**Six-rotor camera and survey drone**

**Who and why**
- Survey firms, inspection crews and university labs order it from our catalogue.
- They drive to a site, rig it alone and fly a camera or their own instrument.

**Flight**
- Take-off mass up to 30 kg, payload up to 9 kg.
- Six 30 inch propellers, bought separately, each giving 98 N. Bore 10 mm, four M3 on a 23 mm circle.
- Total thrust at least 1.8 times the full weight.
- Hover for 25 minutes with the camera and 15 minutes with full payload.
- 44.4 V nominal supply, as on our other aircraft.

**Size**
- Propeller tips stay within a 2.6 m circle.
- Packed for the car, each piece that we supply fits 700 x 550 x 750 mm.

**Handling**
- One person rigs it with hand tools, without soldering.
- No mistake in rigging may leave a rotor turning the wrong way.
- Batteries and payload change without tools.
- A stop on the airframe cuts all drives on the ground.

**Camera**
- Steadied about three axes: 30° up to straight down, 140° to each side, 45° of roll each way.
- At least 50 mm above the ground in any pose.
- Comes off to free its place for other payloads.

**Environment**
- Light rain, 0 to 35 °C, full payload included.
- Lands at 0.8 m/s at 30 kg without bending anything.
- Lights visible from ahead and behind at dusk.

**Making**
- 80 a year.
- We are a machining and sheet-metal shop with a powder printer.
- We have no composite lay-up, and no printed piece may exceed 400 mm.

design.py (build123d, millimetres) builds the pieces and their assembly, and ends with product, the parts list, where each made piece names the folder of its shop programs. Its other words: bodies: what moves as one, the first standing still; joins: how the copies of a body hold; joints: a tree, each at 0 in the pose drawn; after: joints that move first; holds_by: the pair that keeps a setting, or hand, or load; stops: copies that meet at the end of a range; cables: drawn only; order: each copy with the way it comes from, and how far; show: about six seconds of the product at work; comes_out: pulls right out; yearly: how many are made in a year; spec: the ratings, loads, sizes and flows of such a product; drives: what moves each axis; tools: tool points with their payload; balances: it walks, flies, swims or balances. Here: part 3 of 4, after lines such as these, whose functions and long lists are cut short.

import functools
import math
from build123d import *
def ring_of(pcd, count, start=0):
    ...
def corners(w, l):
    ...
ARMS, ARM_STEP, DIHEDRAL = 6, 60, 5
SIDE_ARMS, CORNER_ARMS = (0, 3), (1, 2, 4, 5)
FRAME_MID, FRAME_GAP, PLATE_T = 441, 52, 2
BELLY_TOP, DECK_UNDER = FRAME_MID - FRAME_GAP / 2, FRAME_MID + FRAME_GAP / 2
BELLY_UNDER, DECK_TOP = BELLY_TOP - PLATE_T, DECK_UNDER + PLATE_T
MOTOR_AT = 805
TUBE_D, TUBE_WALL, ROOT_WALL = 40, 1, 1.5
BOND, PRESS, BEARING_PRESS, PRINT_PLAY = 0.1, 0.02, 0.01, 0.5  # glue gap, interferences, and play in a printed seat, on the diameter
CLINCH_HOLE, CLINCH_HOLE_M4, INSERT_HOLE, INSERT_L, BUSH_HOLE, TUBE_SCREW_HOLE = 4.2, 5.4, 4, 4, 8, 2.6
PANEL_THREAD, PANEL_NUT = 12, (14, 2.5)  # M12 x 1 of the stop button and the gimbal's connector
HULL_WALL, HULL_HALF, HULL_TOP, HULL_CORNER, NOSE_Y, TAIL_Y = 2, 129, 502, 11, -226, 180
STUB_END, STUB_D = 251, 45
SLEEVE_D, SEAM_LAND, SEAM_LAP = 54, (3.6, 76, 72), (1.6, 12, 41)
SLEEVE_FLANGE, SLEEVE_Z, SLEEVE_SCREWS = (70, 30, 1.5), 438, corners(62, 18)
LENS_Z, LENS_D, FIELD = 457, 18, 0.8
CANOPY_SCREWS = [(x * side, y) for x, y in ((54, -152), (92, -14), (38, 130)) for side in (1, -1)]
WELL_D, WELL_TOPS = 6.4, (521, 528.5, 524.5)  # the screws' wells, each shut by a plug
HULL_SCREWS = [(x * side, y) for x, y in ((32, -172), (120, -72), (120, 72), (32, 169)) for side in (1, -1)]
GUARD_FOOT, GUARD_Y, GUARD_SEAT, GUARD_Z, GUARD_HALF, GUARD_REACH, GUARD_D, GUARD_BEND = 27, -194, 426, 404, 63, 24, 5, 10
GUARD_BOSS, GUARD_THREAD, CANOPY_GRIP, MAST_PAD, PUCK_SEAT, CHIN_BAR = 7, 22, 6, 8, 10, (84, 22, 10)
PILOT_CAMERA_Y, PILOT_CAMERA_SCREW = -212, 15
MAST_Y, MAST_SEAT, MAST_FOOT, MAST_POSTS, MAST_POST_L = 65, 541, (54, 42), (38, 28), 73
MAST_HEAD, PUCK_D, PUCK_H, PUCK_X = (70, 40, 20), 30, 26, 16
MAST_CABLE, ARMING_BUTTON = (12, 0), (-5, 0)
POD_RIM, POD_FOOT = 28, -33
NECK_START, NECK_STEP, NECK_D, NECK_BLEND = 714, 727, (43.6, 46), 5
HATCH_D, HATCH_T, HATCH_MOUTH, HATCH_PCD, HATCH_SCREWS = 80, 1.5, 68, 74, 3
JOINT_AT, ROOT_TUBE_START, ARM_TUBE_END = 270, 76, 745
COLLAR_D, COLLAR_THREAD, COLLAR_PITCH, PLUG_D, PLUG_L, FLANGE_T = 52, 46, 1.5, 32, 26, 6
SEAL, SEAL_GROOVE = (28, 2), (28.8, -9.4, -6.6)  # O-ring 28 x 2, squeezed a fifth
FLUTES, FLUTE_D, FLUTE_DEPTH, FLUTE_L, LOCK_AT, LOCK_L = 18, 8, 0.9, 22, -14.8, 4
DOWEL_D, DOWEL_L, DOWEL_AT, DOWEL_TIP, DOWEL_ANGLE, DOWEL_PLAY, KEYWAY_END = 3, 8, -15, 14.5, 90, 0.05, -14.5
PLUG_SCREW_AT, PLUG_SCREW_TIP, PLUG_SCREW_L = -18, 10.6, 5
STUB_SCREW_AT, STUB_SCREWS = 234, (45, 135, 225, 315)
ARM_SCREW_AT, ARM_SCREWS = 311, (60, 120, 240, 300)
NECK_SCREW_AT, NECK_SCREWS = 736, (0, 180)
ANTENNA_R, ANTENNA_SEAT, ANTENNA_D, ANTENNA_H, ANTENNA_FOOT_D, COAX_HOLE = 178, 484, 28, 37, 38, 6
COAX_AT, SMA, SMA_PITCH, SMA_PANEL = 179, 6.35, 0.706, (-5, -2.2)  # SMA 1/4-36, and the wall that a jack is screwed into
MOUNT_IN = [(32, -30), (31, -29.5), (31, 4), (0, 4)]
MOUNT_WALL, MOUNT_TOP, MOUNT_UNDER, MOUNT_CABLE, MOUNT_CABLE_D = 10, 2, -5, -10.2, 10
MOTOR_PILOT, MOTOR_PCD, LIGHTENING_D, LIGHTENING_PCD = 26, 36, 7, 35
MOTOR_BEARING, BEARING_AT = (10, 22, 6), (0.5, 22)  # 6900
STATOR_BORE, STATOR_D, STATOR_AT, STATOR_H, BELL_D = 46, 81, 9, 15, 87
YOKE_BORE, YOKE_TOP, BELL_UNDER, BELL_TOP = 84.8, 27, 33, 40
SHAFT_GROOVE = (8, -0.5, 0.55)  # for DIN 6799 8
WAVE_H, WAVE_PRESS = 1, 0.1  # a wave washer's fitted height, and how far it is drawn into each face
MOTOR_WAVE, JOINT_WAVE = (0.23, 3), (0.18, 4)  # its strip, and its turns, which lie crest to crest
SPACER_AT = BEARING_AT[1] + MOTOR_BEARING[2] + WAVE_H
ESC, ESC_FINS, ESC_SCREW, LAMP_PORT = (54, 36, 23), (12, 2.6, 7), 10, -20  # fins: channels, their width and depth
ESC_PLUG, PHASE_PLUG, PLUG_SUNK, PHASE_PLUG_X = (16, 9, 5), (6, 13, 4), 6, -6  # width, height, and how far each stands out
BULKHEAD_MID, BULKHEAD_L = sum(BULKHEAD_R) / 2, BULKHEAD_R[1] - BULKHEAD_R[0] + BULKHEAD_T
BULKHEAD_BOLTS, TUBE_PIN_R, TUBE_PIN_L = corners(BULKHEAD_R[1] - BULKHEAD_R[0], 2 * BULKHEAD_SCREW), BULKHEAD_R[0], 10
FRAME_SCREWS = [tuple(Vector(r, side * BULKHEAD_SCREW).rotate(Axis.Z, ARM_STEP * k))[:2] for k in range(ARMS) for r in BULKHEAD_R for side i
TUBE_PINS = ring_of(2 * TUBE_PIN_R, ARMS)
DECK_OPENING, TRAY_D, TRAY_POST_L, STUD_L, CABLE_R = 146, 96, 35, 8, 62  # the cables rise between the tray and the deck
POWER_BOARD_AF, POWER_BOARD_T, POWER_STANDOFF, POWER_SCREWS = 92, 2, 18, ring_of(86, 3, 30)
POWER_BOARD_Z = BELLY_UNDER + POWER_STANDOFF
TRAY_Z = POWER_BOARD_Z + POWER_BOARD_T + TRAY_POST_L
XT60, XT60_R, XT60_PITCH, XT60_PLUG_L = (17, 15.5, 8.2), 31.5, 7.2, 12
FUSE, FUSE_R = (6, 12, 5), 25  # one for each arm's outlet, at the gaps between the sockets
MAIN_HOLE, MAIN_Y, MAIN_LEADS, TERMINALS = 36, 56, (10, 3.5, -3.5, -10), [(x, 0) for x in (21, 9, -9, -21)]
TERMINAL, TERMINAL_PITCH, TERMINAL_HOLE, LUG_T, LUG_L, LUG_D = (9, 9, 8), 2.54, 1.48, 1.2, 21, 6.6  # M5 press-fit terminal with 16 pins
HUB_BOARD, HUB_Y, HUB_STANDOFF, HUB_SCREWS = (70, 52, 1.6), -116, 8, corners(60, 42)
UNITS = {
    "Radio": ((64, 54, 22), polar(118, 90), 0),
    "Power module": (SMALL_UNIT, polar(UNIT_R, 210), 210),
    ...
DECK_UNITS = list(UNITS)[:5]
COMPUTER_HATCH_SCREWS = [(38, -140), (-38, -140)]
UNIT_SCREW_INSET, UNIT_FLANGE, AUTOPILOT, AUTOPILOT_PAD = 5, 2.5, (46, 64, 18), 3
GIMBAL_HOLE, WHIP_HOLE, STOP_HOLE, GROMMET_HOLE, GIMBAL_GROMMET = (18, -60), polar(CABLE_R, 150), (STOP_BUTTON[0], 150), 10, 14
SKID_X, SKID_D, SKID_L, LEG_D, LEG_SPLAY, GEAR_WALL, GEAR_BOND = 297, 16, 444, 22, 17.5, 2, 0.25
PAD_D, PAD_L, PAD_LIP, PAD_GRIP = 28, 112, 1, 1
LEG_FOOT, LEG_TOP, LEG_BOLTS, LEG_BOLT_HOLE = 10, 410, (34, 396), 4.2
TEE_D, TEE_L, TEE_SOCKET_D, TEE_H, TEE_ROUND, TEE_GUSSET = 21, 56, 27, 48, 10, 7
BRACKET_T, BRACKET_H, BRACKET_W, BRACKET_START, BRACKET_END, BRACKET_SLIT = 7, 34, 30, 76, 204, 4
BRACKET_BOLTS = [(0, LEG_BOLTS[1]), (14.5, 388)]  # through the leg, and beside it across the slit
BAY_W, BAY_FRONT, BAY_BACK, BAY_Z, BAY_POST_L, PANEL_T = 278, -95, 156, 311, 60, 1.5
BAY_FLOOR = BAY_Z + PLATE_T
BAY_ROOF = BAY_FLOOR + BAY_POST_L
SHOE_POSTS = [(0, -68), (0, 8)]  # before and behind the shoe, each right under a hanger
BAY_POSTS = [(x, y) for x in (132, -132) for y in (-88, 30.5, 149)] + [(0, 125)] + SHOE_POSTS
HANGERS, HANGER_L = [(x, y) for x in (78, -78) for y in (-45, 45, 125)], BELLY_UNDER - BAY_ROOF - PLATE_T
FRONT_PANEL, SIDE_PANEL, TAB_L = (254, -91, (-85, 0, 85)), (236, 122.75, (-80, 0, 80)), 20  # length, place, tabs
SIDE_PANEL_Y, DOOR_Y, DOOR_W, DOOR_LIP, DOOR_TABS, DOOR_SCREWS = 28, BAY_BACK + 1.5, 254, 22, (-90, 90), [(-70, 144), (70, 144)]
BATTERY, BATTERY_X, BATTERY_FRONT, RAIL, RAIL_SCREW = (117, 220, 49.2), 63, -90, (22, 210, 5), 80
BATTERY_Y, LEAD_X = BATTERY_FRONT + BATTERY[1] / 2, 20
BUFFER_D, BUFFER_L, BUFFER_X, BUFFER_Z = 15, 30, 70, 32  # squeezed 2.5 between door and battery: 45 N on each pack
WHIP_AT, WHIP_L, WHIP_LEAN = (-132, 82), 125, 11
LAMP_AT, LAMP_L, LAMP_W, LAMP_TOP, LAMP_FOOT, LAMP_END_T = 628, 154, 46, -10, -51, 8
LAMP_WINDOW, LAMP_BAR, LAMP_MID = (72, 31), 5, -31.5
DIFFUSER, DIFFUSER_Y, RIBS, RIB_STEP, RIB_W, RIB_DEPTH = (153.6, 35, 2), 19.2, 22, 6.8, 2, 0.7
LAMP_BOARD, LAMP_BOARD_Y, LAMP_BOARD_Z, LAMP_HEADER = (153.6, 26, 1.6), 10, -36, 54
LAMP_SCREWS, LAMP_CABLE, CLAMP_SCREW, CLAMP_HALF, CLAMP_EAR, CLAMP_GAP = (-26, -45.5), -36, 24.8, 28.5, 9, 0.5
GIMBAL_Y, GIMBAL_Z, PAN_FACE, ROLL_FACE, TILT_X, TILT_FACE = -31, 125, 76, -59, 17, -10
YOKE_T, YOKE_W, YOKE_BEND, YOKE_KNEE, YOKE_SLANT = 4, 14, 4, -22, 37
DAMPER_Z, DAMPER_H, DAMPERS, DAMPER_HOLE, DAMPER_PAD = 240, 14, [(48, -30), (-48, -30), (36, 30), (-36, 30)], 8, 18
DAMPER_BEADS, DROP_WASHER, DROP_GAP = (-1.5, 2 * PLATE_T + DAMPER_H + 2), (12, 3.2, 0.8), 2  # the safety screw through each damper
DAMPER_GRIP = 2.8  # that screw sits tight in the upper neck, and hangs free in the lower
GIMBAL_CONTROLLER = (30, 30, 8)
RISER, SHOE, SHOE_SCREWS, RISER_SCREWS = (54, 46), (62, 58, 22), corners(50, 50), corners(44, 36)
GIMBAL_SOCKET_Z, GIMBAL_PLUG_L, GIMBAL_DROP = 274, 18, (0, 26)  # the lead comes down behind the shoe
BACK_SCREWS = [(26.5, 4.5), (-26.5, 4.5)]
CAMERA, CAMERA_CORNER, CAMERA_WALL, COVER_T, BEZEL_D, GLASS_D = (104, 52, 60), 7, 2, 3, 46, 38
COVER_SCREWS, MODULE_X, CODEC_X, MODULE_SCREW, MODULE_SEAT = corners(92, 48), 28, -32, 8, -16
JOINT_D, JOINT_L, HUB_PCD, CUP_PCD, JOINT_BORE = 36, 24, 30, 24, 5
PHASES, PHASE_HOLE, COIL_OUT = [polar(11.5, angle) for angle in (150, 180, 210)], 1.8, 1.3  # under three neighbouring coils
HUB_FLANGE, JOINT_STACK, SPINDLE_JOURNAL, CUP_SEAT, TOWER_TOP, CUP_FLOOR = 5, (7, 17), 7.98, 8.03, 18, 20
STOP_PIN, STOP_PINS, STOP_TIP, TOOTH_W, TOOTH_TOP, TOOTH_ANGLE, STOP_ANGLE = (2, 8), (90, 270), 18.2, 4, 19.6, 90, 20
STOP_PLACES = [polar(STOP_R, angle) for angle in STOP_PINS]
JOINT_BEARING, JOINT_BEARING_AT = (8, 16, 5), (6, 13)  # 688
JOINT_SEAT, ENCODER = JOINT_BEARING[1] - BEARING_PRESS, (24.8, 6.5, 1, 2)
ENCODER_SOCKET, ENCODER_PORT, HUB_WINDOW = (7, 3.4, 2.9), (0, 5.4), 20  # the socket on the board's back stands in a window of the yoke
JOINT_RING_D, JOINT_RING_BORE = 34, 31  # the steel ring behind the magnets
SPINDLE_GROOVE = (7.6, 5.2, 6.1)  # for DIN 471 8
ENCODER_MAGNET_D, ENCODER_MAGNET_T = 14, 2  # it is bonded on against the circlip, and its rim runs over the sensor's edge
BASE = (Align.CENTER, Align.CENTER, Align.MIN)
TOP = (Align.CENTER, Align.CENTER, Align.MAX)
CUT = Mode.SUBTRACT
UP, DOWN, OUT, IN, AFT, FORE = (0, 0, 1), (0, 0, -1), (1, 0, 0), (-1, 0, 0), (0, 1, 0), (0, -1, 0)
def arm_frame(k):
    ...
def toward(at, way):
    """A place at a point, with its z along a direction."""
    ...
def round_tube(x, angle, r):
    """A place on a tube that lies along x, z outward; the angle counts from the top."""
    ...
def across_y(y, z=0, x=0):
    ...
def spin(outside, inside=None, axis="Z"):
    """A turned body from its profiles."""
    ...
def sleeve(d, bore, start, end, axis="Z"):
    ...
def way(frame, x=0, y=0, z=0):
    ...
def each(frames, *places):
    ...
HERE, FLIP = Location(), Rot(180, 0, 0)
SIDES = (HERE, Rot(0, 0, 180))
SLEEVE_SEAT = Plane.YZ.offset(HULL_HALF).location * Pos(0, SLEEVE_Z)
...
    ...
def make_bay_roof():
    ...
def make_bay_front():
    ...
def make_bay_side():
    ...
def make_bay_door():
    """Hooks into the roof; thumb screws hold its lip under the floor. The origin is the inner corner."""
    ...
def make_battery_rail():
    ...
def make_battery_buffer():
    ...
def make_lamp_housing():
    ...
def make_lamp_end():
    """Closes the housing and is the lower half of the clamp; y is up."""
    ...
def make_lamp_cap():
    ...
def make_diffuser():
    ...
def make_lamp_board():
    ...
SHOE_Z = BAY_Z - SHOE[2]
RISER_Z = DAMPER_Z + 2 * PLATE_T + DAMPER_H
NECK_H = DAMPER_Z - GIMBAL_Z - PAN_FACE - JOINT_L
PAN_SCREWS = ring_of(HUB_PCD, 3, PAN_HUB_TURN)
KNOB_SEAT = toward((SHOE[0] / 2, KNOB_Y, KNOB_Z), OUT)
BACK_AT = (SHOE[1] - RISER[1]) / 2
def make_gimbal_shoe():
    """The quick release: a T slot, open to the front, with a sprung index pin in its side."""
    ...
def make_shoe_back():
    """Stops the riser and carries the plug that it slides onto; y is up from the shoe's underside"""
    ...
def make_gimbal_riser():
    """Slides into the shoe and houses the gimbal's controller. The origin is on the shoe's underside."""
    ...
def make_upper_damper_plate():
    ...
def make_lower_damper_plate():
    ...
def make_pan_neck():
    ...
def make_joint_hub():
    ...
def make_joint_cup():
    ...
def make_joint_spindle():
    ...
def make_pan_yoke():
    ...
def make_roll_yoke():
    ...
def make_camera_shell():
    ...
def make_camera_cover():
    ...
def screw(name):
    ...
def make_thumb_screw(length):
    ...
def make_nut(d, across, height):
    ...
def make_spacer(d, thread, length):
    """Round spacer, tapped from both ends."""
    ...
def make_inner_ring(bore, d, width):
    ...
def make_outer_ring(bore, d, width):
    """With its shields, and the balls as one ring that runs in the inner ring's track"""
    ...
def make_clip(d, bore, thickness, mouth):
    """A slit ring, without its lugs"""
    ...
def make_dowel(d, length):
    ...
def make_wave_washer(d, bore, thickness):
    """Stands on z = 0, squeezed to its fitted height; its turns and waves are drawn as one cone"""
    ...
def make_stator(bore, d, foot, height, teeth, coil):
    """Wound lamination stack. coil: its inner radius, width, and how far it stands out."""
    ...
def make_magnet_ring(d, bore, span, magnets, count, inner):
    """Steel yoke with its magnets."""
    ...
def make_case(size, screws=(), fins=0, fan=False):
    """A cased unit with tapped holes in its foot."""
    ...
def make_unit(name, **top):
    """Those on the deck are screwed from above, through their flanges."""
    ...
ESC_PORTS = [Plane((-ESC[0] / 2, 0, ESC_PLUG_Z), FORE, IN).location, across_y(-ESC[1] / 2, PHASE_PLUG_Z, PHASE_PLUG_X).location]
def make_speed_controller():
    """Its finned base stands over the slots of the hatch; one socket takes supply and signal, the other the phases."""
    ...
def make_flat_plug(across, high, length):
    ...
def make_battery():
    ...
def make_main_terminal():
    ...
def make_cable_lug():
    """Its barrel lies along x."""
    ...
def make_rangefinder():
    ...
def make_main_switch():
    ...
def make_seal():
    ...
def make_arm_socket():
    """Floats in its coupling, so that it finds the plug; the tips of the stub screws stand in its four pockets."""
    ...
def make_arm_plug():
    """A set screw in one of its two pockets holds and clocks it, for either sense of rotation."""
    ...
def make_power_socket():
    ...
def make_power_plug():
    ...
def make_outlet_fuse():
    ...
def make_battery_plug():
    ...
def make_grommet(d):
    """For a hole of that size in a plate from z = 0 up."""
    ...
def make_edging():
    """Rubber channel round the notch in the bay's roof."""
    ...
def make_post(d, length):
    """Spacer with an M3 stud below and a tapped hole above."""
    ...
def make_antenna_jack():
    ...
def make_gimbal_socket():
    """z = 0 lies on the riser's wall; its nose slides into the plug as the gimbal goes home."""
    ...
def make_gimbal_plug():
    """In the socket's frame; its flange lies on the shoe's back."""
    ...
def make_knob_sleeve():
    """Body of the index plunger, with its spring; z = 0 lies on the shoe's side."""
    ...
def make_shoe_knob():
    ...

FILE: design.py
def make_bush(d, length, bore):
    """Cable bush; its flange stands on z = 0."""
    return spin([(d, -length), (d, 0), (d + 1.6, 0), (d + 1.6, 1)], [(bore, -length), (bore, 1)])


def make_yoke_bush():
    """Shuts the window over an encoder's socket; the joint's own lead has a hole beside those that run through."""
    with BuildPart() as p:
        add(make_bush(HUB_WINDOW - BOND, YOKE_T, JOINT_BORE))
        Cylinder(HUB_WINDOW / 2 - 1.5, YOKE_T, align=TOP, mode=CUT)
        with Locations((ENCODER_PORT[0], -ENCODER_PORT[1], 1)):
            Hole(1.1, 1)
    return p.part


def make_joint_encoder():
    """Ring board: the sensor stands beside the spindle's magnet; the socket and the pads of the phase wires are on its back."""
    with BuildPart() as p:
        add(sleeve(*ENCODER))
        with Locations((*ENCODER_PORT, ENCODER[2])):
            Box(*ENCODER_SOCKET, align=TOP)
        with Locations((0, -8.1, ENCODER[3])):
            Box(3, 3, 0.9, align=BASE)
    return p.part


def make_damper():
    (low, high), top = DAMPER_BEADS, PLATE_T + DAMPER_H
    waist = [(13, PLATE_T), (11, PLATE_T + 2), (16, PLATE_T + 6), (16, top - 6), (11, top - 2), (13, top)]
    return spin([(9, low), (11, 0), (DAMPER_HOLE, 0), (DAMPER_HOLE, PLATE_T), *waist, (DAMPER_HOLE, top), (DAMPER_HOLE, top + PLATE_T), (11, top + PLATE_T),
        (9, high)], [(5, low), (5, top - 1), (DAMPER_GRIP, top), (DAMPER_GRIP, high)])


def make_rtk_antenna():
    with BuildPart() as p:
        Cylinder(ANTENNA_D / 2, ANTENNA_H, align=BASE)
        fillet(p.edges().group_by(Axis.Z)[-1], 2.5)
        Cylinder(SMA / 2, 8, align=BASE, mode=CUT)
    return p.part


def make_puck():
    with BuildPart() as p:
        Cylinder(PUCK_D / 2, PUCK_H, align=BASE)
        fillet(p.edges().group_by(Axis.Z)[-1], 2)
    return p.part


def make_stop_button():
    return spin([(PANEL_THREAD, -14), (PANEL_THREAD, 0), (17, 0), (17, 2), (10, 2), (10, 7), (22, 7), (22, 10), (14, 13)])


def make_arming_button():
    return spin([(8, -14), (8, 0), (13, 0), (13, 3), (10, 4), (10, 14), (8, 18), (4, 20)])


def make_whip():
    """Its SMA bulkhead (1/4-36) points up from z = 0."""
    with BuildPart() as p:
        add(spin([(8, -12), (9, -10), (9, 0), (SMA, 0), (SMA, 9)]))
        add(Pos(0, 0, -10) * Rot(0, -WHIP_LEAN, 0) * spin([(3, -WHIP_L), (4.4, 2 - WHIP_L), (3.6, 8 - WHIP_L), (4.4, -22), (6.5, -18), (6.5, 0)]))
    return p.part


def make_pilot_camera():
    """Lens along z; z = 0 is the face of its two ears."""
    with BuildPart() as p:
        Box(22, 22, 14, align=TOP)
        Box(2 * PILOT_CAMERA_SCREW + 7, 8, 1.5, align=TOP)
        Cylinder(6.5, 9, align=BASE)
        with Locations((PILOT_CAMERA_SCREW, 0), (-PILOT_CAMERA_SCREW, 0)):
            Hole(1.25)
    return p.part


def make_camera_unit(depth, lens=0):
    """Sensor block or codec; z = 0 lies on its seat."""
    with BuildPart() as p:
        Box(depth, 36, -2 * MODULE_SEAT, align=BASE)
        if lens:
            add(Pos(0, 0, -MODULE_SEAT) * spin([(26, depth / 2), (26, lens - 8), (31, lens - 6), (31, lens)], axis="X"))
        with Locations((0, MODULE_SCREW), (0, -MODULE_SCREW)):
            Cylinder(2.5 / 2, 6, align=BASE, mode=CUT)
    return p.part


# ================================================================ Where the copies stand
MOTORS = [motor_frame(k) for k in range(ARMS)]
ROOTS = [joint_frame(k) for k in range(ARMS)]
COUPLINGS = [root * Rot(180 * k, 0, 0) for k, root in enumerate(ROOTS)]  # turned over on every other arm
TURNS = [Rot(0, 0, ARM_STEP * k) for k in range(ARMS)]
LAMPS = [arm_frame(k) * Pos(LAMP_AT, 0, 0) for k in SIDE_ARMS]
LEGS = [side * LEG_FRAME for side in SIDES]
ANTENNAS = [side * Pos(ANTENNA_R, 0, ANTENNA_SEAT) for side in SIDES]
MAST, MAST_TOP = Pos(0, MAST_Y, MAST_SEAT), PLATE_T + MAST_POST_L
SHOE_FRAME = Pos(0, GIMBAL_Y, SHOE_Z)
UPRIGHT, ON_EDGE = Rot(90, 0, 0), Plane.YZ.location
HATCH_TOP = POD_FOOT + HATCH_T
POWER_TOP = POWER_BOARD_Z + POWER_BOARD_T
LUGS = [Plane((x, y, POWER_TOP + TERMINAL[2]), (rise - x, MAIN_Y - y, 0), UP).location for (x, y), rise in zip(TERMINALS, MAIN_LEADS)]
SHOE_BACK = SHOE_FRAME * across_y(SHOE[1] / 2 + PLATE_T).location
DAMPER_FRAMES = [Pos(x, y + GIMBAL_Y, DAMPER_Z) for x, y in DAMPERS]
DROP_NUT_Z = DAMPER_BEADS[0] - DROP_GAP - DROP_WASHER[2]
HUB_Z, AUTOPILOT_Z = DECK_UNDER + HUB_STANDOFF, TRAY_Z + PLATE_T + AUTOPILOT_PAD
GIMBAL_SOCKET = toward((0, GIMBAL_Y + RISER[1] / 2, GIMBAL_SOCKET_Z), AFT)
SWITCH_Z, SWITCH_BACK = BAY_ROOF + PLATE_T + UNITS["Main switch"][0][2] / 2, UNITS["Main switch"][1][1] + UNITS["Main switch"][0][1] / 2
CAMERA_UNITS = [TILT_FRAME * Plane((x, MODULE_SEAT, 0), (1, 0, 0), (0, 1, 0)).location for x in (MODULE_X, CODEC_X)]
PILOT_CAMERA = across_y(PILOT_CAMERA_Y + 1.5, LENS_Z).location * Pos(0, 0, 1.5)


def above(places, z, frame=HERE):
    return [frame * Pos(x, y, z) for x, y in places]


def below(places, z, frame=HERE):
    return [frame * Pos(x, y, z) * FLIP for x, y in places]


PLACES = {
    "Belly plate": [Pos(0, 0, BELLY_UNDER)],
    "Deck": [Pos(0, 0, DECK_UNDER)],
    "Bulkhead": each(TURNS, Pos(BULKHEAD_MID, 0, BELLY_TOP), Pos(BULKHEAD_MID, 0, DECK_UNDER) * Rot(0, 180, 0)),
    "Tube pin": above(TUBE_PINS, BELLY_UNDER),
    "Belly screw": below([at for n, at in enumerate(FRAME_SCREWS) if n // 4 in CORNER_ARMS], BELLY_UNDER),
    "Clamp nut": above(FRAME_SCREWS, DECK_TOP),
    "Front hull": [HERE],
    "Rear hull": [HERE],
    "Hull screw": below(HULL_SCREWS, BELLY_UNDER),
    "Canopy insert": above(CANOPY_SCREWS, HULL_TOP),
    "Canopy gasket": [Pos(0, 0, HULL_TOP)],
    "Canopy": [HERE],
    "Canopy screw": above(CANOPY_SCREWS, HULL_TOP + CANOPY_GRIP),
    "Well plug": [Pos(x, y, WELL_TOPS[n // 2]) for n, (x, y) in enumerate(CANOPY_SCREWS)],
    "Nose window": [across_y(NOSE_Y + FIELD + 1.5, LENS_Z).location],
    "Pilot camera": [PILOT_CAMERA],
    "Pilot camera screw": below([(PILOT_CAMERA_SCREW, 0), (-PILOT_CAMERA_SCREW, 0)], -1.5, PILOT_CAMERA),
    "Nose guard": [Pos(0, GUARD_Y, GUARD_SEAT)],
    "Guard seat nut": below([(GUARD_FOOT, GUARD_Y), (-GUARD_FOOT, GUARD_Y)], GUARD_SEAT),
    "Guard nut": above([(GUARD_FOOT, GUARD_Y), (-GUARD_FOOT, GUARD_Y)], GUARD_SEAT + GUARD_BOSS),
    "Side sleeve": [arm_frame(k) for k in SIDE_ARMS],
    "Sleeve screw": each(SIDES, *above(SLEEVE_SCREWS, SLEEVE_FLANGE[2], SLEEVE_SEAT)),
    "Coax bush": [arm_frame(k) * round_tube(COAX_AT, 0, TUBE_D / 2) for k in SIDE_ARMS],
    "Antenna foot": ANTENNAS,
    "RTK antenna": ANTENNAS,
    "Antenna jack": ANTENNAS,
    "Jack nut": each(ANTENNAS, Pos(0, 0, SMA_PANEL[1])),
    "Mast foot": [MAST],
    "Mast post": above(corners(*MAST_POSTS), PLATE_T, MAST),
    "Mast foot screw": below(corners(*MAST_POSTS), -MAST_PAD, MAST),
    "Mast head": [MAST * Pos(0, 0, MAST_TOP)],
    "Mast head screw": above(corners(*MAST_POSTS), MAST_TOP + 3, MAST),
    "GNSS compass": above([(PUCK_X, 0), (-PUCK_X, 0)], MAST_TOP + PUCK_SEAT, MAST),
    "Mast bush": above([MAST_CABLE], PLATE_T, MAST),
    "Arming button": above([ARMING_BUTTON], PLATE_T, MAST),
    "Arming button nut": below([ARMING_BUTTON], 0, MAST),
    "Stop button": [STOP_SEAT],
    "Stop button nut": below([(0, 0)], -HULL_WALL, STOP_SEAT),
    # avionics
    "Power standoff": above(POWER_SCREWS, BELLY_UNDER),
    "Power board": [Pos(0, 0, POWER_BOARD_Z)],
    "Tray post": above(POWER_SCREWS, POWER_TOP),
    "Autopilot tray": [Pos(0, 0, TRAY_Z)],
    "Tray screw": above(POWER_SCREWS, TRAY_Z + PLATE_T),
    "Main terminal": above(TERMINALS, POWER_TOP),
    "Cable lug": LUGS,
    "Terminal screw": each(LUGS, Pos(0, 0, LUG_T)),
    "Power socket": (POWER_PORTS := each(TURNS, Pos(XT60_R, 0, POWER_TOP))),
    "Power plug": POWER_PORTS,
    "Outlet fuse": each(TURNS, Rot(0, 0, ARM_STEP / 2) * Pos(FUSE_R, 0, POWER_TOP)),
    "Deck nut": below(unit_holes(DECK_UNITS), DECK_UNDER),
    "Hub standoff": above(HUB_HOLES, DECK_UNDER),
    "Hub board": [Pos(0, HUB_Y, HUB_Z)],
    "Hub board screw": above(HUB_HOLES, HUB_Z + HUB_BOARD[2]),
    "Autopilot pad": [Pos(0, 0, TRAY_Z + PLATE_T)],
    "Autopilot": [Pos(0, 0, AUTOPILOT_Z)],
    **{name: [unit_frame(name)] for name in UNITS},
    "Deck unit screw": above(unit_holes(DECK_UNITS), DECK_TOP + UNIT_FLANGE),
    "Rangefinder screw": below(unit_holes(["Rangefinder"]), BELLY_UNDER),
    "Switch screw": below(unit_holes(["Main switch"]), BAY_ROOF),
    "Computer hatch": [Pos(0, 0, BELLY_UNDER - PLATE_T)],
    "Computer screw": below(unit_holes(["Mission computer"]) + COMPUTER_HATCH_SCREWS, BELLY_UNDER - PLATE_T),
    "Belly nut": above(COMPUTER_HATCH_SCREWS, BELLY_TOP),
    "Main grommet": [Pos(0, MAIN_Y, BELLY_UNDER)],
    "Belly grommet": above([STOP_HOLE, WHIP_HOLE], BELLY_UNDER),
    "Gimbal grommet": above([GIMBAL_HOLE], BELLY_UNDER) + above([GIMBAL_DROP], BAY_ROOF),
    # arms
    "Root tube": [arm_frame(k) for k in range(ARMS)],
    "Root coupling": COUPLINGS,
    "Arm socket": ROOTS,
    "Dowel": each(COUPLINGS, round_tube(DOWEL_AT, DOWEL_ANGLE, DOWEL_TIP)),
    "Stub screw": each(ROOTS, *[round_tube(STUB_SCREW_AT - JOINT_AT, a, STUB_D / 2) for a in STUB_SCREWS]),
    "Arm tube": [arm_frame(k) for k in range(ARMS)],
    "Arm coupling": COUPLINGS,
    "Arm plug": ROOTS,
    "Plug screw": each(COUPLINGS, round_tube(PLUG_SCREW_AT, 0, PLUG_SCREW_TIP + PLUG_SCREW_L)),
    "Arm seal": each(ROOTS, toward((sum(SEAL_GROOVE[1:]) / 2, 0, 0), (1, 0, 0))),
    "Arm screw": each(ROOTS, *[round_tube(ARM_SCREW_AT - JOINT_AT, a, TUBE_D / 2) for a in ARM_SCREWS]),
    "Collar": ROOTS,
    "Lock screw": each(ROOTS, round_tube(LOCK_AT, 0, COLLAR_THREAD / 2 + LOCK_L)),
    "Motor mount": each(MOTORS, Pos(ARM_TUBE_END - MOTOR_AT, 0, 0)),
    "Mount liner": each(MOTORS, Pos(ARM_TUBE_END - MOTOR_AT, 0, MOUNT_CABLE)),
    "Pod": MOTORS,
    "Neck screw": each(MOTORS, *[round_tube(NECK_SCREW_AT - MOTOR_AT, a, NECK_D[1] / 2) for a in NECK_SCREWS]),
    "Pod hatch": each(MOTORS, Pos(0, 0, POD_FOOT)),
    "Hatch screw": each(MOTORS, *below(ring_of(HATCH_PCD, HATCH_SCREWS), POD_FOOT)),
    "Speed controller": each(MOTORS, Pos(0, 0, HATCH_TOP)),
    "Controller plug": each(MOTORS, Pos(0, 0, HATCH_TOP) * ESC_PORTS[0]),
    "Phase plug": each(MOTORS, Pos(0, 0, HATCH_TOP) * ESC_PORTS[1]),
    "Controller screw": each(MOTORS, *below([(ESC_SCREW, 0), (-ESC_SCREW, 0)], POD_FOOT)),
    "Motor base": MOTORS,
    "Motor screw": each(MOTORS, *below(ring_of(MOTOR_PCD, 4, 45), MOUNT_UNDER)),
    "Motor stator": MOTORS,

    "Motor bearing outer": (MOTOR_BEARINGS := each(MOTORS, *[Pos(0, 0, z) for z in BEARING_AT])),
    "Motor bearing inner": MOTOR_BEARINGS,
    "Bell": MOTORS,
    "Motor magnet ring": MOTORS,
    "Motor shaft": MOTORS,
    "Bell spacer": MOTORS,
    "Motor wave washer": each(MOTORS, Pos(0, 0, SPACER_AT - WAVE_H)),
    "Shaft clip": each(MOTORS, Pos(0, 0, SHAFT_GROOVE[1])),
    # lamps
    "Lamp housing": LAMPS,
    "Diffuser": each(each(LAMPS, *SIDES), across_y(-DIFFUSER_Y, LAMP_MID).location),
    "Lamp board": each(each(LAMPS, *SIDES), across_y(-LAMP_BOARD_Y, LAMP_BOARD_Z).location),
    "Lamp end": (LAMP_ENDS := each(each(LAMPS, *SIDES), Pos(LAMP_L / 2, 0, 0) * ON_EDGE)),
    "Lamp end screw": each(LAMP_ENDS, *above([(0, z) for z in LAMP_SCREWS], LAMP_END_T)),
    "Lamp bush": each(LAMP_ENDS, Pos(0, LAMP_CABLE, LAMP_END_T)),
    "Lamp cap": LAMP_ENDS,
    "Lamp clamp screw": each(LAMP_ENDS, *[toward((side * CLAMP_SCREW, CLAMP_EAR, LAMP_END_T / 2), (0, 1, 0)) for side in (1, -1)]),
    # landing gear
    "Leg bracket": each(SIDES, Pos(0, 0, BELLY_UNDER)),
    "Bracket screw": each(SIDES, *below(BRACKET_SCREWS, BELLY_UNDER - BRACKET_T)),
    "Leg": each(LEGS, Rot(0, -90, 0)),
    "Skid tee": LEGS,
    "Skid": each(LEGS, Rot(0, 0, 90)),
    "Skid pad": each(LEGS, *[toward((0, end * SKID_L / 2, 0), (0, -end, 0)) for end in (1, -1)]),
    "Tee bolt": each(LEGS, across_y(-TEE_SOCKET_D / 2, LEG_BOLTS[0]).location),
    "Tee nut": each(LEGS, across_y(TEE_SOCKET_D / 2, LEG_BOLTS[0]).location * FLIP),
    "Leg bolt": each(LEGS, *[across_y(-BRACKET_W / 2, z, x).location for x, z in BRACKET_BOLTS]),
    "Leg nut": each(LEGS, *[across_y(BRACKET_W / 2, z, x).location * FLIP for x, z in BRACKET_BOLTS]),
    # battery bay
    "Hanger": above(HANGERS, BAY_ROOF + PLATE_T),
    "Hanger screw": above(HANGERS, BELLY_TOP),
    "Centre hanger": above(SHOE_POSTS, BAY_ROOF + PLATE_T),
    "Centre hanger screw": above(SHOE_POSTS, BELLY_TOP),
    "Bay roof": [Pos(0, 0, BAY_ROOF)],
    "Roof screw": below(HANGERS, BAY_ROOF),
    "Bay post": above(BAY_POSTS, BAY_FLOOR),
    "Post screw": above([at for at in BAY_POSTS if at not in SHOE_POSTS], BAY_ROOF + PLATE_T),
    "Bay front": [Pos(0, FRONT_PANEL[1] + PANEL_T / 2, BAY_FLOOR + BAY_POST_L / 2) * UPRIGHT],
    "Bay side": [Pos(side * SIDE_PANEL[1] - PANEL_T / 2, SIDE_PANEL_Y, BAY_FLOOR + BAY_POST_L / 2) * ON_EDGE for side in (1, -1)],
    "Bay floor": [Pos(0, 0, BAY_Z)],
    "Floor screw": below(BAY_POSTS, BAY_Z),
    "Battery rail": above(BATTERIES, BAY_FLOOR) + below(BATTERIES, BAY_ROOF),
    "Rail insert": below(RAIL_SCREWS, BAY_FLOOR) + above(RAIL_SCREWS, BAY_ROOF),
    "Rail screw": below(RAIL_SCREWS, BAY_Z) + above(RAIL_SCREWS, BAY_ROOF + PLATE_T),
    "Bay grommet": above([WHIP_AT], BAY_ROOF),
    "Notch edging": [Pos(0, DOOR_Y, BAY_ROOF)],
    "Floor grommet": above([GIMBAL_DROP], BAY_Z),
    "Battery": above(BATTERIES, BAY_FLOOR + RAIL[2]),
    "Battery plug": above([(LEAD_X, SWITCH_BACK), (-LEAD_X, SWITCH_BACK)], SWITCH_Z),
    "Bay door": [Pos(0, DOOR_Y, BAY_Z)],
    "Battery buffer": [toward((side * BUFFER_X, DOOR_Y, BAY_Z + BUFFER_Z), FORE) for side in (1, -1)],
    "Buffer screw": [toward((side * BUFFER_X, DOOR_Y + PANEL_T, BAY_Z + BUFFER_Z), AFT) for side in (1, -1)],
    "Door nut": above(DOOR_SCREWS, BAY_FLOOR),
    "Door screw": below(DOOR_SCREWS, BAY_Z - PANEL_T),
    "Whip antenna": above([WHIP_AT], BAY_Z),
    "Whip nut": above([WHIP_AT], BAY_FLOOR),
    # gimbal
    "Gimbal shoe": [SHOE_FRAME],
    "Shoe screw": above(SHOE_SCREWS, SHOE[2] + PLATE_T, SHOE_FRAME),
    "Shoe back": [SHOE_BACK],
    "Shoe back screw": below(BACK_SCREWS, 0, SHOE_BACK),
    "Knob sleeve": [SHOE_FRAME * KNOB_SEAT],
    "Shoe knob": [SHOE_FRAME * KNOB_SEAT],
    "Gimbal riser": [SHOE_FRAME],
    "Gimbal socket": [GIMBAL_SOCKET],
    "Socket nut": below([(0, 0)], -2, GIMBAL_SOCKET),
    "Gimbal plug": [GIMBAL_SOCKET],
    "Plug nut": above([(0, 0)], BACK_AT + PLATE_T, GIMBAL_SOCKET),
    "Gimbal controller": [Pos(0, GIMBAL_Y, RISER_Z)],
    "Upper damper plate": [Pos(0, GIMBAL_Y, RISER_Z - PLATE_T)],
    "Riser screw": below(RISER_SCREWS, RISER_Z - PLATE_T, Pos(0, GIMBAL_Y, 0)),
    "Damper": DAMPER_FRAMES,
    "Safety screw": each(DAMPER_FRAMES, Pos(0, 0, DAMPER_BEADS[1] + DROP_WASHER[2])),
    "Safety washer": each(DAMPER_FRAMES, Pos(0, 0, DAMPER_BEADS[1]), Pos(0, 0, DROP_NUT_Z + DROP_WASHER[2]) * FLIP),
    "Safety nut": each(DAMPER_FRAMES, Pos(0, 0, DROP_NUT_Z) * FLIP),
    "Lower damper plate": [Pos(0, GIMBAL_Y, DAMPER_Z)],
    "Pan neck": [Pos(0, GIMBAL_Y, DAMPER_Z - NECK_H)],
    "Pan screw": above(PAN_SCREWS, DAMPER_Z + PLATE_T, Pos(0, GIMBAL_Y, 0)),
    "Joint hub": JOINT_FRAMES,
    "Joint stator": JOINT_FRAMES,
    "Joint encoder": JOINT_FRAMES,
    "Phase sleeve": each(JOINT_FRAMES, *above(PHASES, 0)),
    "Yoke bush": each(JOINT_FRAMES[1:], Pos(0, 0, -YOKE_T) * FLIP),
    "Joint bearing outer": (JOINT_BEARINGS := each(JOINT_FRAMES, *[Pos(0, 0, z) for z in JOINT_BEARING_AT])),
    "Joint bearing inner": JOINT_BEARINGS,
    "Joint cup": CUP_FRAMES,
    "Joint magnet ring": CUP_FRAMES,
    "Joint spindle": CUP_FRAMES,
    "Spindle clip": each(CUP_FRAMES, Pos(0, 0, SPINDLE_GROOVE[1])),
    "Joint wave washer": each(CUP_FRAMES, Pos(0, 0, TOWER_TOP)),
    "Stop pin": each(CUP_FRAMES, *above(STOP_PLACES, STOP_TIP))[1:],  # pan has one
    "Encoder magnet": CUP_FRAMES,
    "Hub screw": each(JOINT_FRAMES[1:], *below(ring_of(HUB_PCD, 3), -YOKE_T)),
    "Cup screw": each(CUP_FRAMES, *above(ring_of(CUP_PCD, 3), JOINT_L + YOKE_T)),
    "Pan yoke": [PAN_FRAME],
    "Roll yoke": [ROLL_FRAME],
    "Camera shell": [TILT_FRAME],
    "Camera cover": [TILT_FRAME],
    "Cover screw": [TILT_FRAME * across_y(CAMERA[1] / 2 - 1.5, z, x).location * FLIP for x, z in COVER_SCREWS],
    "Camera module": CAMERA_UNITS[:1],
    "Camera codec": CAMERA_UNITS[1:],
    "Module screw": each(CAMERA_UNITS, *below([(0, MODULE_SCREW), (0, -MODULE_SCREW)], -3)),
    "Camera glass": [TILT_FRAME * toward((CAMERA[0] / 2, 0, 0), (1, 0, 0))],
}

# Every machine screw has a nylon locking patch; a liquid locker would craze the pods.
SCREWS = {
    "Belly screw": "ISO4762 M4x60", "Sleeve screw": "TAPPING 2.2x6.5", "Hull screw": "TAPPING 2.9x9.5", "Canopy screw": "ISO7380 M3x10",
    "Pilot camera screw": "TAPPING 2.2x6.5", "Mast foot screw": "ISO4762 M3x16", "Mast head screw": "ISO4762 M3x8",
    "Tray screw": "ISO7380 M3x6", "Hub board screw": "ISO7380 M3x6", "Deck unit screw": "ISO7380 M3x6", "Terminal screw": "ISO7380 M5x6",
    "Rangefinder screw": "ISO7380 M3x6", "Switch screw": "ISO7380 M3x6", "Computer screw": "ISO7380 M3x6",
    "Stub screw": "ISO7380 M2.5x12", "Arm screw": "ISO7380 M2.5x5", "Lock screw": f"ISO4762 M2.5x{LOCK_L}", "Neck screw": "ISO7380 M2.5x8",
    "Hatch screw": "TAPPING 2.2x6.5", "Controller screw": "ISO7380 M3x6", "Motor screw": "ISO7380 M4x16",
    "Lamp end screw": "TAPPING 2.9x16", "Lamp clamp screw": "ISO4762 M3x16", "Bracket screw": "ISO4762 M4x65", "Tee bolt": "ISO7380 M4x35",
    "Leg bolt": "ISO4762 M4x40",
    "Hanger screw": "ISO7380 M4x10", "Roof screw": "ISO7380 M4x10", "Post screw": "ISO4762 M3x8", "Floor screw": "ISO4762 M3x8", "Rail screw": "ISO7380 M3x5",
    "Buffer screw": "ISO7380 M4x6", "Centre hanger screw": "ISO4762 M3x8", "Shoe back screw": "ISO7380 M3x8", "Safety screw": "ISO7380 M3x30",
    "Shoe screw": "ISO7380 M4x10", "Riser screw": "TAPPING 2.9x9.5", "Pan screw": "ISO4762 M2.5x22", "Hub screw": "ISO7380 M2.5x8",
    "Cup screw": "ISO7380 M2.5x8",
    "Cover screw": "TAPPING 2.2x6.5", "Module screw": "ISO7380 M2.5x8",
}
BRIGHT = ("Post screw", "Floor screw", "Lamp clamp screw")


def put(name, piece=None):
    piece = screw(SCREWS[name]) if piece is None else piece
    return [at * piece for at in PLACES[name]]


if __name__ == "__main__":
    lock_nut = make_nut(4, 7, 5)
    grommet, wide_grommet = make_grommet(GROMMET_HOLE), make_grommet(GIMBAL_GROMMET)
    guard_nut, panel_nut, sma_nut = make_nut(GUARD_D, 8, 6.2), make_nut(PANEL_THREAD, *PANEL_NUT), make_nut(SMA, 8, 2)
    clinch_nut = spin([(CLINCH_HOLE, -0.9), (CLINCH_HOLE, 0), (6.3, 0), (6.3, 1.5)], [(3, -0.9), (3, 1.5)])
    insert = sleeve(INSERT_HOLE, 3, -INSERT_L, 0)
    assembly = Compound(children=[
        *put("Belly plate", make_belly_plate()),  # Belly plate
        *put("Deck", make_deck()),  # Deck
        *put("Bulkhead", make_bulkhead()),  # Bulkhead
        *put("Tube pin", make_dowel(DOWEL_D, TUBE_PIN_L)),  # Tube pin
        *put("Belly screw"),  # Belly screw
        *put("Clamp nut", spin([(CLINCH_HOLE_M4, -0.9), (CLINCH_HOLE_M4, 0), (7.9, 0), (7.9, 2)], [(4, -0.9), (4, 2)])),  # Clamp nut
        *put("Front hull", make_front_hull()),  # Front hull
        *put("Rear hull", make_rear_hull()),  # Rear hull
        *put("Hull screw"),  # Hull screw
        *put("Canopy insert", insert),  # Canopy insert
        *put("Canopy gasket", make_canopy_gasket()),  # Canopy gasket
        *put("Canopy", make_canopy()),  # Canopy
        *put("Canopy screw"),  # Canopy screw
        *put("Well plug", sleeve(WELL_D, 0, -4, 0)),  # Well plug
        *put("Nose window", make_nose_window()),  # Nose window
        *put("Pilot camera", make_pilot_camera()),  # Pilot camera
        *put("Pilot camera screw"),  # Pilot camera screw
        *put("Nose guard", make_nose_guard()),  # Nose guard
        *put("Guard seat nut", guard_nut),  # Guard seat nut
        *put("Guard nut", guard_nut),  # Guard nut
        *put("Side sleeve", make_side_sleeve()),  # Side sleeve
        *put("Sleeve screw"),  # Sleeve screw
        *put("Coax bush", make_bush(COAX_HOLE, 2, 4.2)),  # Coax bush
        *put("Antenna foot", make_antenna_foot()),  # Antenna foot
        *put("RTK antenna", make_rtk_antenna()),  # RTK antenna
        *put("Antenna jack", make_antenna_jack()),  # Antenna jack
        *put("Jack nut", sma_nut),  # Jack nut
        *put("Mast foot", make_mast_foot()),  # Mast foot
        *put("Mast post", make_spacer(5, 3, MAST_POST_L)),  # Mast post
        *put("Mast foot screw"),  # Mast foot screw
        *put("Mast head", make_mast_head()),  # Mast head
        *put("Mast head screw"),  # Mast head screw
        *put("GNSS compass", make_puck()),  # GNSS compass
        *put("Mast bush", make_bush(BUSH_HOLE, PLATE_T, 3.2)),  # Mast bush
        *put("Arming button", make_arming_button()),  # Arming button
        *put("Arming button nut", make_nut(8, 13, 4)),  # Arming button nut
        *put("Stop button", make_stop_button()),  # Stop button
        *put("Stop button nut", panel_nut),  # Stop button nut
        *put("Power standoff", sleeve(CLINCH_HOLE, 3, 0, POWER_STANDOFF)),  # Power standoff
        *put("Power board", make_power_board()),  # Power board
        *put("Tray post", make_post(5.5, TRAY_POST_L)),  # Tray post
        *put("Autopilot tray", make_autopilot_tray()),  # Autopilot tray
        *put("Tray screw"),  # Tray screw
        *put("Main terminal", make_main_terminal()),  # Main terminal
        *put("Cable lug", make_cable_lug()),  # Cable lug
        *put("Terminal screw"),  # Terminal screw
        *put("Power socket", make_power_socket()),  # Power socket
        *put("Power plug", make_power_plug()),  # Power plug
        *put("Outlet fuse", make_outlet_fuse()),  # Outlet fuse
        *put("Deck nut", clinch_nut),  # Deck nut
        *put("Hub standoff", sleeve(CLINCH_HOLE, 3, 0, HUB_STANDOFF)),  # Hub standoff
        *put("Hub board", make_hub_board()),  # Hub board
        *put("Hub board screw"),  # Hub board screw
        *put("Autopilot pad", make_autopilot_pad()),  # Autopilot pad
        *put("Autopilot", make_case(AUTOPILOT)),  # Autopilot
        *put("Radio", make_unit("Radio", fan=True)),  # Radio
        *put("Power module", make_unit("Power module")),  # Power module
        *put("Converter 24 V", make_unit("Converter 24 V", fins=7)),  # Converter 24 V
        *put("Converter 12 V", make_unit("Converter 12 V", fins=7)),  # Converter 12 V
        *put("RTK receiver", make_unit("RTK receiver")),  # RTK receiver
        *put("Mission computer", make_unit("Mission computer", fins=8)),  # Mission computer
        *put("Rangefinder", make_rangefinder()),  # Rangefinder
        *put("Main switch", make_main_switch()),  # Main switch
        *put("Deck unit screw"),  # Deck unit screw
        *put("Rangefinder screw"),  # Rangefinder screw
        *put("Switch screw"),  # Switch screw
        *put("Computer hatch", make_computer_hatch()),  # Computer hatch
        *put("Computer screw"),  # Computer screw
        *put("Belly nut", clinch_nut),  # Belly nut
        *put("Main grommet", make_grommet(MAIN_HOLE)),  # Main grommet
        *put("Belly grommet", grommet),  # Belly grommet
        *put("Gimbal grommet", wide_grommet),  # Gimbal grommet
        *put("Root tube", make_root_tube()),  # Root tube
        *put("Root coupling", make_root_coupling()),  # Root coupling
        *put("Arm socket", make_arm_socket()),  # Arm socket
        *put("Dowel", make_dowel(DOWEL_D, DOWEL_L)),  # Dowel
        *put("Stub screw"),  # Stub screw
        *put("Arm tube", make_arm_tube()),  # Arm tube
        *put("Arm coupling", make_arm_coupling()),  # Arm coupling
        *put("Arm plug", make_arm_plug()),  # Arm plug
        *put("Plug screw", spin([(2.3, -PLUG_SCREW_L), (3, 0.35 - PLUG_SCREW_L), (3, 0)])),  # Plug screw
        *put("Arm seal", make_seal()),  # Arm seal
        *put("Arm screw"),  # Arm screw
        *put("Collar", make_collar()),  # Collar
        *put("Lock screw"),  # Lock screw
        *put("Motor mount", make_motor_mount()),  # Motor mount
        *put("Mount liner", sleeve(MOUNT_CABLE_D - BOND, 9, MOUNT_IN[-1][1] - 3, MOUNT_WALL + 3, "X")),  # Mount liner
        *put("Pod", make_pod()),  # Pod
        *put("Neck screw"),  # Neck screw
        *put("Pod hatch", make_pod_hatch()),  # Pod hatch
        *put("Hatch screw"),  # Hatch screw
        *put("Speed controller", make_speed_controller()),  # Speed controller
        *put("Controller plug", make_flat_plug(*ESC_PLUG)),  # Controller plug
        *put("Phase plug", make_flat_plug(*PHASE_PLUG)),  # Phase plug
        *put("Controller screw"),  # Controller screw
        *put("Motor base", make_motor_base()),  # Motor base
        *put("Motor screw"),  # Motor screw
        *put("Motor stator", make_stator(STATOR_BORE, STATOR_D, STATOR_AT, STATOR_H, 36, (28, 4.4, 3))),  # Motor stator
        *put("Motor bearing outer", make_outer_ring(*MOTOR_BEARING)),  # Motor bearing outer
        *put("Motor bearing inner", make_inner_ring(*MOTOR_BEARING)),  # Motor bearing inner
        *put("Bell", make_bell()),  # Bell
        *put("Motor magnet ring", make_magnet_ring(BELL_D, YOKE_BORE, (7, YOKE_TOP), (STATOR_AT, STATOR_AT + STATOR_H), 42, STATOR_D + 0.8)),  # Motor magnet ring
        *put("Motor shaft", make_motor_shaft()),  # Motor shaft
        *put("Bell spacer", make_bell_spacer()),  # Bell spacer
        *put("Motor wave washer", make_wave_washer(13.4, 10.2, MOTOR_WAVE[0])),  # Motor wave washer
        *put("Shaft clip", make_clip(16, SHAFT_GROOVE[0], 1, 6.5)),  # Shaft clip
        *put("Lamp housing", make_lamp_housing()),  # Lamp housing
        *put("Diffuser", make_diffuser()),  # Diffuser
        *put("Lamp board", make_lamp_board()),  # Lamp board
        *put("Lamp end", make_lamp_end()),  # Lamp end
        *put("Lamp end screw"),  # Lamp end screw
        *put("Lamp bush", make_bush(BUSH_HOLE, LAMP_END_T, 3.2)),  # Lamp bush
        *put("Lamp cap", make_lamp_cap()),  # Lamp cap
        *put("Lamp clamp screw"),  # Lamp clamp screw
        *put("Leg bracket", make_leg_bracket()),  # Leg bracket
        *put("Bracket screw"),  # Bracket screw
        *put("Leg", make_leg()),  # Leg
        *put("Skid tee", make_skid_tee()),  # Skid tee
        *put("Skid", make_skid()),  # Skid
        *put("Skid pad", make_skid_pad()),  # Skid pad
        *put("Tee bolt"),  # Tee bolt
        *put("Tee nut", lock_nut),  # Tee nut
        *put("Leg bolt"),  # Leg bolt
        *put("Leg nut", lock_nut),  # Leg nut
        *put("Hanger", make_spacer(10, 4, HANGER_L)),  # Hanger
        *put("Hanger screw"),  # Hanger screw
        *put("Centre hanger", make_post(8, HANGER_L)),  # Centre hanger
        *put("Centre hanger screw"),  # Centre hanger screw
        *put("Bay roof", make_bay_roof()),  # Bay roof
        *put("Roof screw"),  # Roof screw
        *put("Bay post", make_spacer(8, 3, BAY_POST_L)),  # Bay post
        *put("Post screw"),  # Post screw
        *put("Bay front", make_bay_front()),  # Bay front
        *put("Bay side", make_bay_side()),  # Bay side
        *put("Bay floor", make_bay_floor()),  # Bay floor
        *put("Floor screw"),  # Floor screw
        *put("Battery rail", make_battery_rail()),  # Battery rail
        *put("Rail insert", insert),  # Rail insert
        *put("Rail screw"),  # Rail screw
        *put("Bay grommet", grommet),  # Bay grommet
        *put("Notch edging", make_edging()),  # Notch edging
        *put("Floor grommet", wide_grommet),  # Floor grommet
        *put("Battery", make_battery()),  # Battery
        *put("Battery plug", make_battery_plug()),  # Battery plug
        *put("Bay door", make_bay_door()),  # Bay door
        *put("Battery buffer", make_battery_buffer()),  # Battery buffer
        *put("Buffer screw"),  # Buffer screw
        *put("Door nut", clinch_nut),  # Door nut
        *put("Door screw", make_thumb_screw(6)),  # Door screw
        *put("Whip antenna", make_whip()),  # Whip antenna
        *put("Whip nut", sma_nut),  # Whip nut
        *put("Gimbal shoe", make_gimbal_shoe()),  # Gimbal shoe
        *put("Shoe screw"),  # Shoe screw
        *put("Shoe back", make_shoe_back()),  # Shoe back
        *put("Shoe back screw"),  # Shoe back screw
        *put("Knob sleeve", make_knob_sleeve()),  # Knob sleeve
        *put("Shoe knob", make_shoe_knob()),  # Shoe knob
        *put("Gimbal riser", make_gimbal_riser()),  # Gimbal riser
        *put("Gimbal socket", make_gimbal_socket()),  # Gimbal socket
        *put("Socket nut", panel_nut),  # Socket nut
        *put("Gimbal plug", make_gimbal_plug()),  # Gimbal plug
        *put("Plug nut", panel_nut),  # Plug nut
        *put("Gimbal controller", make_case(GIMBAL_CONTROLLER)),  # Gimbal controller
        *put("Upper damper plate", make_upper_damper_plate()),  # Upper damper plate
        *put("Riser screw"),  # Riser screw
        *put("Damper", make_damper()),  # Damper
        *put("Safety screw"),  # Safety screw
        *put("Safety washer", sleeve(*DROP_WASHER[:2], 0, DROP_WASHER[2])),  # Safety washer
        *put("Safety nut", make_nut(3, 5.5, 4)),  # Safety nut
        *put("Lower damper plate", make_lower_damper_plate()),  # Lower damper plate
        *put("Pan neck", make_pan_neck()),  # Pan neck
        *put("Pan screw"),  # Pan screw
        *put("Joint hub", make_joint_hub()),  # Joint hub
        *put("Joint stator", make_stator(19, 28, JOINT_STACK[0], JOINT_STACK[1] - JOINT_STACK[0], 12, (10.6, 4, COIL_OUT))),  # Joint stator
        *put("Joint encoder", make_joint_encoder()),  # Joint encoder
        *put("Phase sleeve", sleeve(PHASE_HOLE - BOND, 1, ENCODER[3], HUB_FLANGE)),  # Phase sleeve
        *put("Yoke bush", make_yoke_bush()),  # Yoke bush
        *put("Joint bearing outer", make_outer_ring(*JOINT_BEARING)),  # Joint bearing outer
        *put("Joint bearing inner", make_inner_ring(*JOINT_BEARING)),  # Joint bearing inner
        *put("Joint cup", make_joint_cup()),  # Joint cup
        *put("Joint magnet ring", make_magnet_ring(JOINT_RING_D, JOINT_RING_BORE, JOINT_STACK, JOINT_STACK, 14, 28.6)),  # Joint magnet ring
        *put("Joint spindle", make_joint_spindle()),  # Joint spindle
        *put("Spindle clip", make_clip(10.4, SPINDLE_GROOVE[0], 0.8, 1)),  # Spindle clip
        *put("Joint wave washer", make_wave_washer(10.4, 8.2, JOINT_WAVE[0])),  # Joint wave washer
        *put("Stop pin", make_dowel(*STOP_PIN)),  # Stop pin
        *put("Encoder magnet", sleeve(ENCODER_MAGNET_D, 8.05, SPINDLE_GROOVE[1] - ENCODER_MAGNET_T, SPINDLE_GROOVE[1])),  # Encoder magnet
        *put("Hub screw"),  # Hub screw
        *put("Cup screw"),  # Cup screw
        *put("Pan yoke", make_pan_yoke()),  # Pan yoke
        *put("Roll yoke", make_roll_yoke()),  # Roll yoke
        *put("Camera shell", make_camera_shell()),  # Camera shell
        *put("Camera cover", make_camera_cover()),  # Camera cover
        *put("Cover screw"),  # Cover screw
        *put("Camera module", make_camera_unit(12, 20)),  # Camera module
        *put("Camera codec", make_camera_unit(14)),  # Camera codec
        *put("Module screw"),  # Module screw
        *put("Camera glass", sleeve(GLASS_D, 0, 0, 2)),  # Camera glass
    ])


# ================================================================ The product
def copies(*names, share=0, of=1):
    """The copies of those pieces; with share and of, the ones of one arm, side or joint."""
    return [f"{name}-{n + 1}" for name in names for count in [len(PLACES[name]) // of] for n in range(share * count, (share + 1) * count)]


def joined(how, *pairs):
    """Pairs off the copies of each two pieces; where there are fewer of the second, each takes its share."""
    return [[one, b[n * len(b) // len(a)], how] for a, b in (map(copies, pair) for pair in pairs) for n, one in enumerate(a)]


def fit(name, direction=(0, 0, 1), travel=40, share=0, of=1):
    """Steps that bring a piece's copies in from a direction given in the piece's own frame."""
    steps = {}
    for copy in copies(name, share=share, of=of):
        at = PLACES[name][int(copy.rpartition("-")[2]) - 1]
        steps.setdefault(tuple(round(v, 6) for v in way(at, *direction)), []).append(copy)
    return [{"put": group, "from": list(side), "travel": travel} for side, group in steps.items()]


def built_aside(name, steps, side, travel):
    return [{"group": name, "steps": steps}, {"put": ["@" + name], "from": list(side), "travel": travel}]


def first(name, share=0, of=1):
    return [{"put": copies(name, share=share, of=of)}]


def bearing_steps(name, frame, n):
    return [{"put": [f"{name} outer-{2 * n + m}", f"{name} inner-{2 * n + m}"], "from": list(way(frame, *side)), "travel": 30}
        for m, side in ((1, DOWN), (2, UP))]


def arm_steps(k):
    """Coupling and mount are bonded into the tube in one jig, which holds the keyway square to the motor's platform."""
    arm, frame = dict(share=k, of=ARMS), MOTORS[k]
    rotor = first("Bell", **arm) + fit("Motor shaft", UP, 60, **arm) + fit("Bell spacer", DOWN, **arm) + fit("Motor wave washer", DOWN, **arm)
    rotor += fit("Motor magnet ring", DOWN, **arm)
    motor = first("Motor base", **arm) + fit("Motor stator", **arm) + bearing_steps("Motor bearing", frame, k)
    motor += built_aside(f"rotor {k + 1}", rotor, way(frame, *UP), 50) + fit("Shaft clip", IN, 60, **arm)
    hatch = first("Pod hatch", **arm) + fit("Speed controller", **arm) + fit("Controller screw", **arm) + fit("Controller plug", **arm) + fit("Phase plug", **arm)
    steps = first("Arm tube", **arm) + fit("Arm coupling", IN, 60, **arm) + fit("Arm plug", IN, **arm) + fit("Plug screw", **arm) + fit("Arm seal", DOWN, **arm)
    steps += fit("Collar", OUT, 520, **arm) + fit("Arm screw", **arm)
    steps += fit("Motor mount", OUT, **arm) + fit("Mount liner", OUT, 90, **arm) + fit("Pod", OUT, 50, **arm)
    steps += fit("Neck screw", **arm) + built_aside(f"motor {k + 1}", motor, way(frame, *UP), 50) + fit("Motor screw", **arm)
    steps += built_aside(f"hatch {k + 1}", hatch, way(frame, *DOWN), 40) + fit("Hatch screw", **arm)
    if k in SIDE_ARMS:
        lamp = dict(share=SIDE_ARMS.index(k), of=2)
        slide = [{"put": copies(name, **lamp), "from": list(way(frame, *OUT)), "travel": LAMP_L + 10} for name in ("Diffuser", "Lamp board")]
        ends = fit("Lamp end", **lamp) + fit("Lamp end screw", **lamp) + fit("Lamp bush", **lamp)
        steps += built_aside(f"lamp {k + 1}", first("Lamp housing", **lamp) + slide + ends, way(frame, *DOWN), 60)
        steps += fit("Lamp cap", AFT, **lamp) + fit("Lamp clamp screw", **lamp)
    return built_aside(f"arm {k + 1}", steps, way(frame, *OUT), 60) + fit("Lock screw", **arm)


def leg_steps(n):
    side = dict(share=n, of=2)
    steps = first("Skid tee", **side) + fit("Skid", OUT, SKID_L, **side) + fit("Skid pad", DOWN, PAD_L + 10, **side) + fit("Leg", OUT, 60, **side)
    steps += fit("Tee bolt", UP, 50, **side) + fit("Tee nut", **side)
    return built_aside(f"leg {n + 1}", steps, way(LEGS[n], *DOWN), 60) + fit("Leg bolt", UP, 50, **side) + fit("Leg nut", **side)


PINS_OF_JOINT = [["Stop pin-1"], ["Stop pin-2", "Stop pin-3"], ["Stop pin-4", "Stop pin-5"]]


def joint_steps(n, side):
    joint, frame = dict(share=n, of=3), JOINT_FRAMES[n]
    rotor = first("Joint cup", **joint) + fit("Joint spindle", DOWN, **joint) + fit("Joint magnet ring", DOWN, **joint)
    rotor += [{"put": PINS_OF_JOINT[n], "from": list(way(frame, *UP)), "travel": 20}] + fit("Joint wave washer", DOWN, **joint)
    steps = first("Joint hub", **joint) + fit("Phase sleeve", **joint) + fit("Joint stator", **joint) + bearing_steps("Joint bearing", frame, n)
    steps += built_aside(f"cup {n + 1}", rotor, way(frame, *UP), 30)
    steps += fit("Spindle clip", DOWN, **joint) + fit("Encoder magnet", DOWN, **joint) + fit("Joint encoder", DOWN, **joint)
    return built_aside(f"joint {n + 1}", steps, way(frame, *side), 40)


def gimbal_steps():
    camera = first("Camera shell") + fit("Camera glass") + joint_steps(2, DOWN) + fit("Cup screw", share=2, of=3) + fit("Camera module") + fit("Camera codec")
    camera += fit("Module screw")
    camera += fit("Camera cover", AFT) + fit("Cover screw")
    roll = first("Roll yoke") + fit("Yoke bush", share=1, of=2) + joint_steps(1, DOWN) + fit("Cup screw", share=1, of=3)
    roll += built_aside("camera", camera, way(ROLL_FRAME, *AFT), 70) + fit("Hub screw", share=1, of=2)
    housing = first("Gimbal riser") + fit("Gimbal socket") + [{"put": copies("Socket nut"), "path": [[0, -8, 0], [0, 0, -40]]}]
    riser = first("Upper damper plate") + fit("Gimbal controller") + built_aside("housing", housing, UP, 40) + fit("Riser screw")
    steps = first("Pan yoke") + fit("Yoke bush", of=2) + joint_steps(0, DOWN) + fit("Cup screw", of=3) + fit("Pan neck") + fit("Lower damper plate")
    steps += fit("Pan screw")
    steps += built_aside("roll", roll, way(PAN_FRAME, *OUT), 150) + fit("Hub screw", of=2) + fit("Damper") + built_aside("riser", riser, UP, 40)
    steps += fit("Safety washer") + fit("Safety screw") + fit("Safety nut", UP, 12)
    return built_aside("gimbal", steps, FORE, 160) + [{"put": copies("Knob sleeve", "Shoe knob"), "from": OUT, "travel": 30}]

def airframe_steps():
    """The bulkheads' bolts are run in loosely, and tightened to 2.4 N m from below once the root tubes lie on their pins."""
    steps = first("Belly plate") + fit("Power standoff", DOWN) + fit("Belly nut") + fit("Main grommet") + fit("Belly grommet") + fit("Gimbal grommet", of=2)
    for k in range(ARMS):
        steps += built_aside(f"bulkhead {k + 1}", first("Bulkhead", 2 * k, 2 * ARMS) + fit("Tube pin", DOWN, share=k, of=ARMS), UP, 60)
    steps += [{"put": copies("Bulkhead")[1::2], "from": UP, "travel": 60}]
    steps += fit("Hanger", DOWN) + fit("Hanger screw") + fit("Centre hanger", DOWN) + fit("Centre hanger screw")
    steps += fit("Rangefinder", UP, 60) + fit("Rangefinder screw")
    steps += built_aside("deck", first("Deck") + fit("Deck nut") + fit("Clamp nut") + fit("Hub standoff", DOWN), UP, 40)
    steps += fit("Belly screw", UP, 70) + fit("Leg bracket", DOWN) + fit("Bracket screw", UP, 70)
    hull = first("Front hull") + built_aside("guard", first("Nose guard") + fit("Guard seat nut", DOWN), DOWN, 40)
    hull += [{"put": copies("Guard nut"), "path": [[0, 0, 9], [0, 25, 0], [0, 0, 15], [0, 200, 0]]}]
    hull += fit("Nose window") + fit("Pilot camera", DOWN, 230) + fit("Pilot camera screw")
    steps += built_aside("front hull", hull, UP, 110)
    steps += [{"group": "rear hull", "steps": first("Rear hull") + fit("Stop button") + fit("Stop button nut")},
        {"put": ["@rear hull"], "path": [[0, SEAM_LAP[1] + 1, 0], [0, 0, 110]]}]
    steps += fit("Hull screw") + fit("Canopy insert") + fit("Canopy gasket")
    steps += fit("Side sleeve", OUT) + fit("Sleeve screw")
    for k in range(ARMS):  # bonded in a jig, which holds the dowel square to the notch
        arm = dict(share=k, of=ARMS)
        steps += built_aside(f"root {k + 1}", first("Root tube", **arm) + fit("Root coupling", OUT, **arm) + fit("Dowel", **arm), way(ROOTS[k], *OUT), 190)
    steps += fit("Coax bush") + fit("Arm socket", OUT, 50) + fit("Stub screw")
    for n in range(2):
        side = dict(share=n, of=2)
        steps += built_aside(f"antenna {n + 1}", first("Antenna foot", **side) + fit("Antenna jack", DOWN, **side) + fit("Jack nut", **side), UP, 60)
    return steps + fit("RTK antenna")


def rail_steps(n):
    rails = []
    for k in (2 * n, 2 * n + 1):
        rail = first("Battery rail", share=k, of=4) + fit("Rail insert", share=k, of=4)
        rails += built_aside(f"rail {k + 1}", rail, way(PLACES["Battery rail"][k], *UP), 30)
    return rails + fit("Rail screw", share=n, of=2)


def bay_steps():
    posts, screwed = copies("Bay post"), len(PLACES["Post screw"])
    floor = first("Bay floor") + fit("Door nut") + rail_steps(0) + fit("Floor grommet") + fit("Gimbal shoe", DOWN) + fit("Shoe screw")
    floor += fit("Whip antenna", DOWN) + fit("Whip nut")
    roof = first("Bay roof") + fit("Bay grommet") + fit("Gimbal grommet", share=1, of=2) + fit("Notch edging", AFT) + rail_steps(1)
    roof += [{"put": posts[:screwed], "from": DOWN, "travel": 40}] + fit("Post screw") + fit("Main switch") + fit("Switch screw")
    steps = built_aside("bay roof", roof, DOWN, 60) + fit("Roof screw") + [{"put": posts[screwed:], "from": DOWN, "travel": 40}]
    steps += fit("Bay front", FORE, 70) + fit("Bay side", FORE, 70) + built_aside("bay floor", floor, DOWN, 40) + fit("Floor screw")
    return steps + built_aside("shoe back", first("Shoe back") + fit("Gimbal plug", DOWN) + fit("Plug nut"), DOWN, 70) + fit("Shoe back screw")
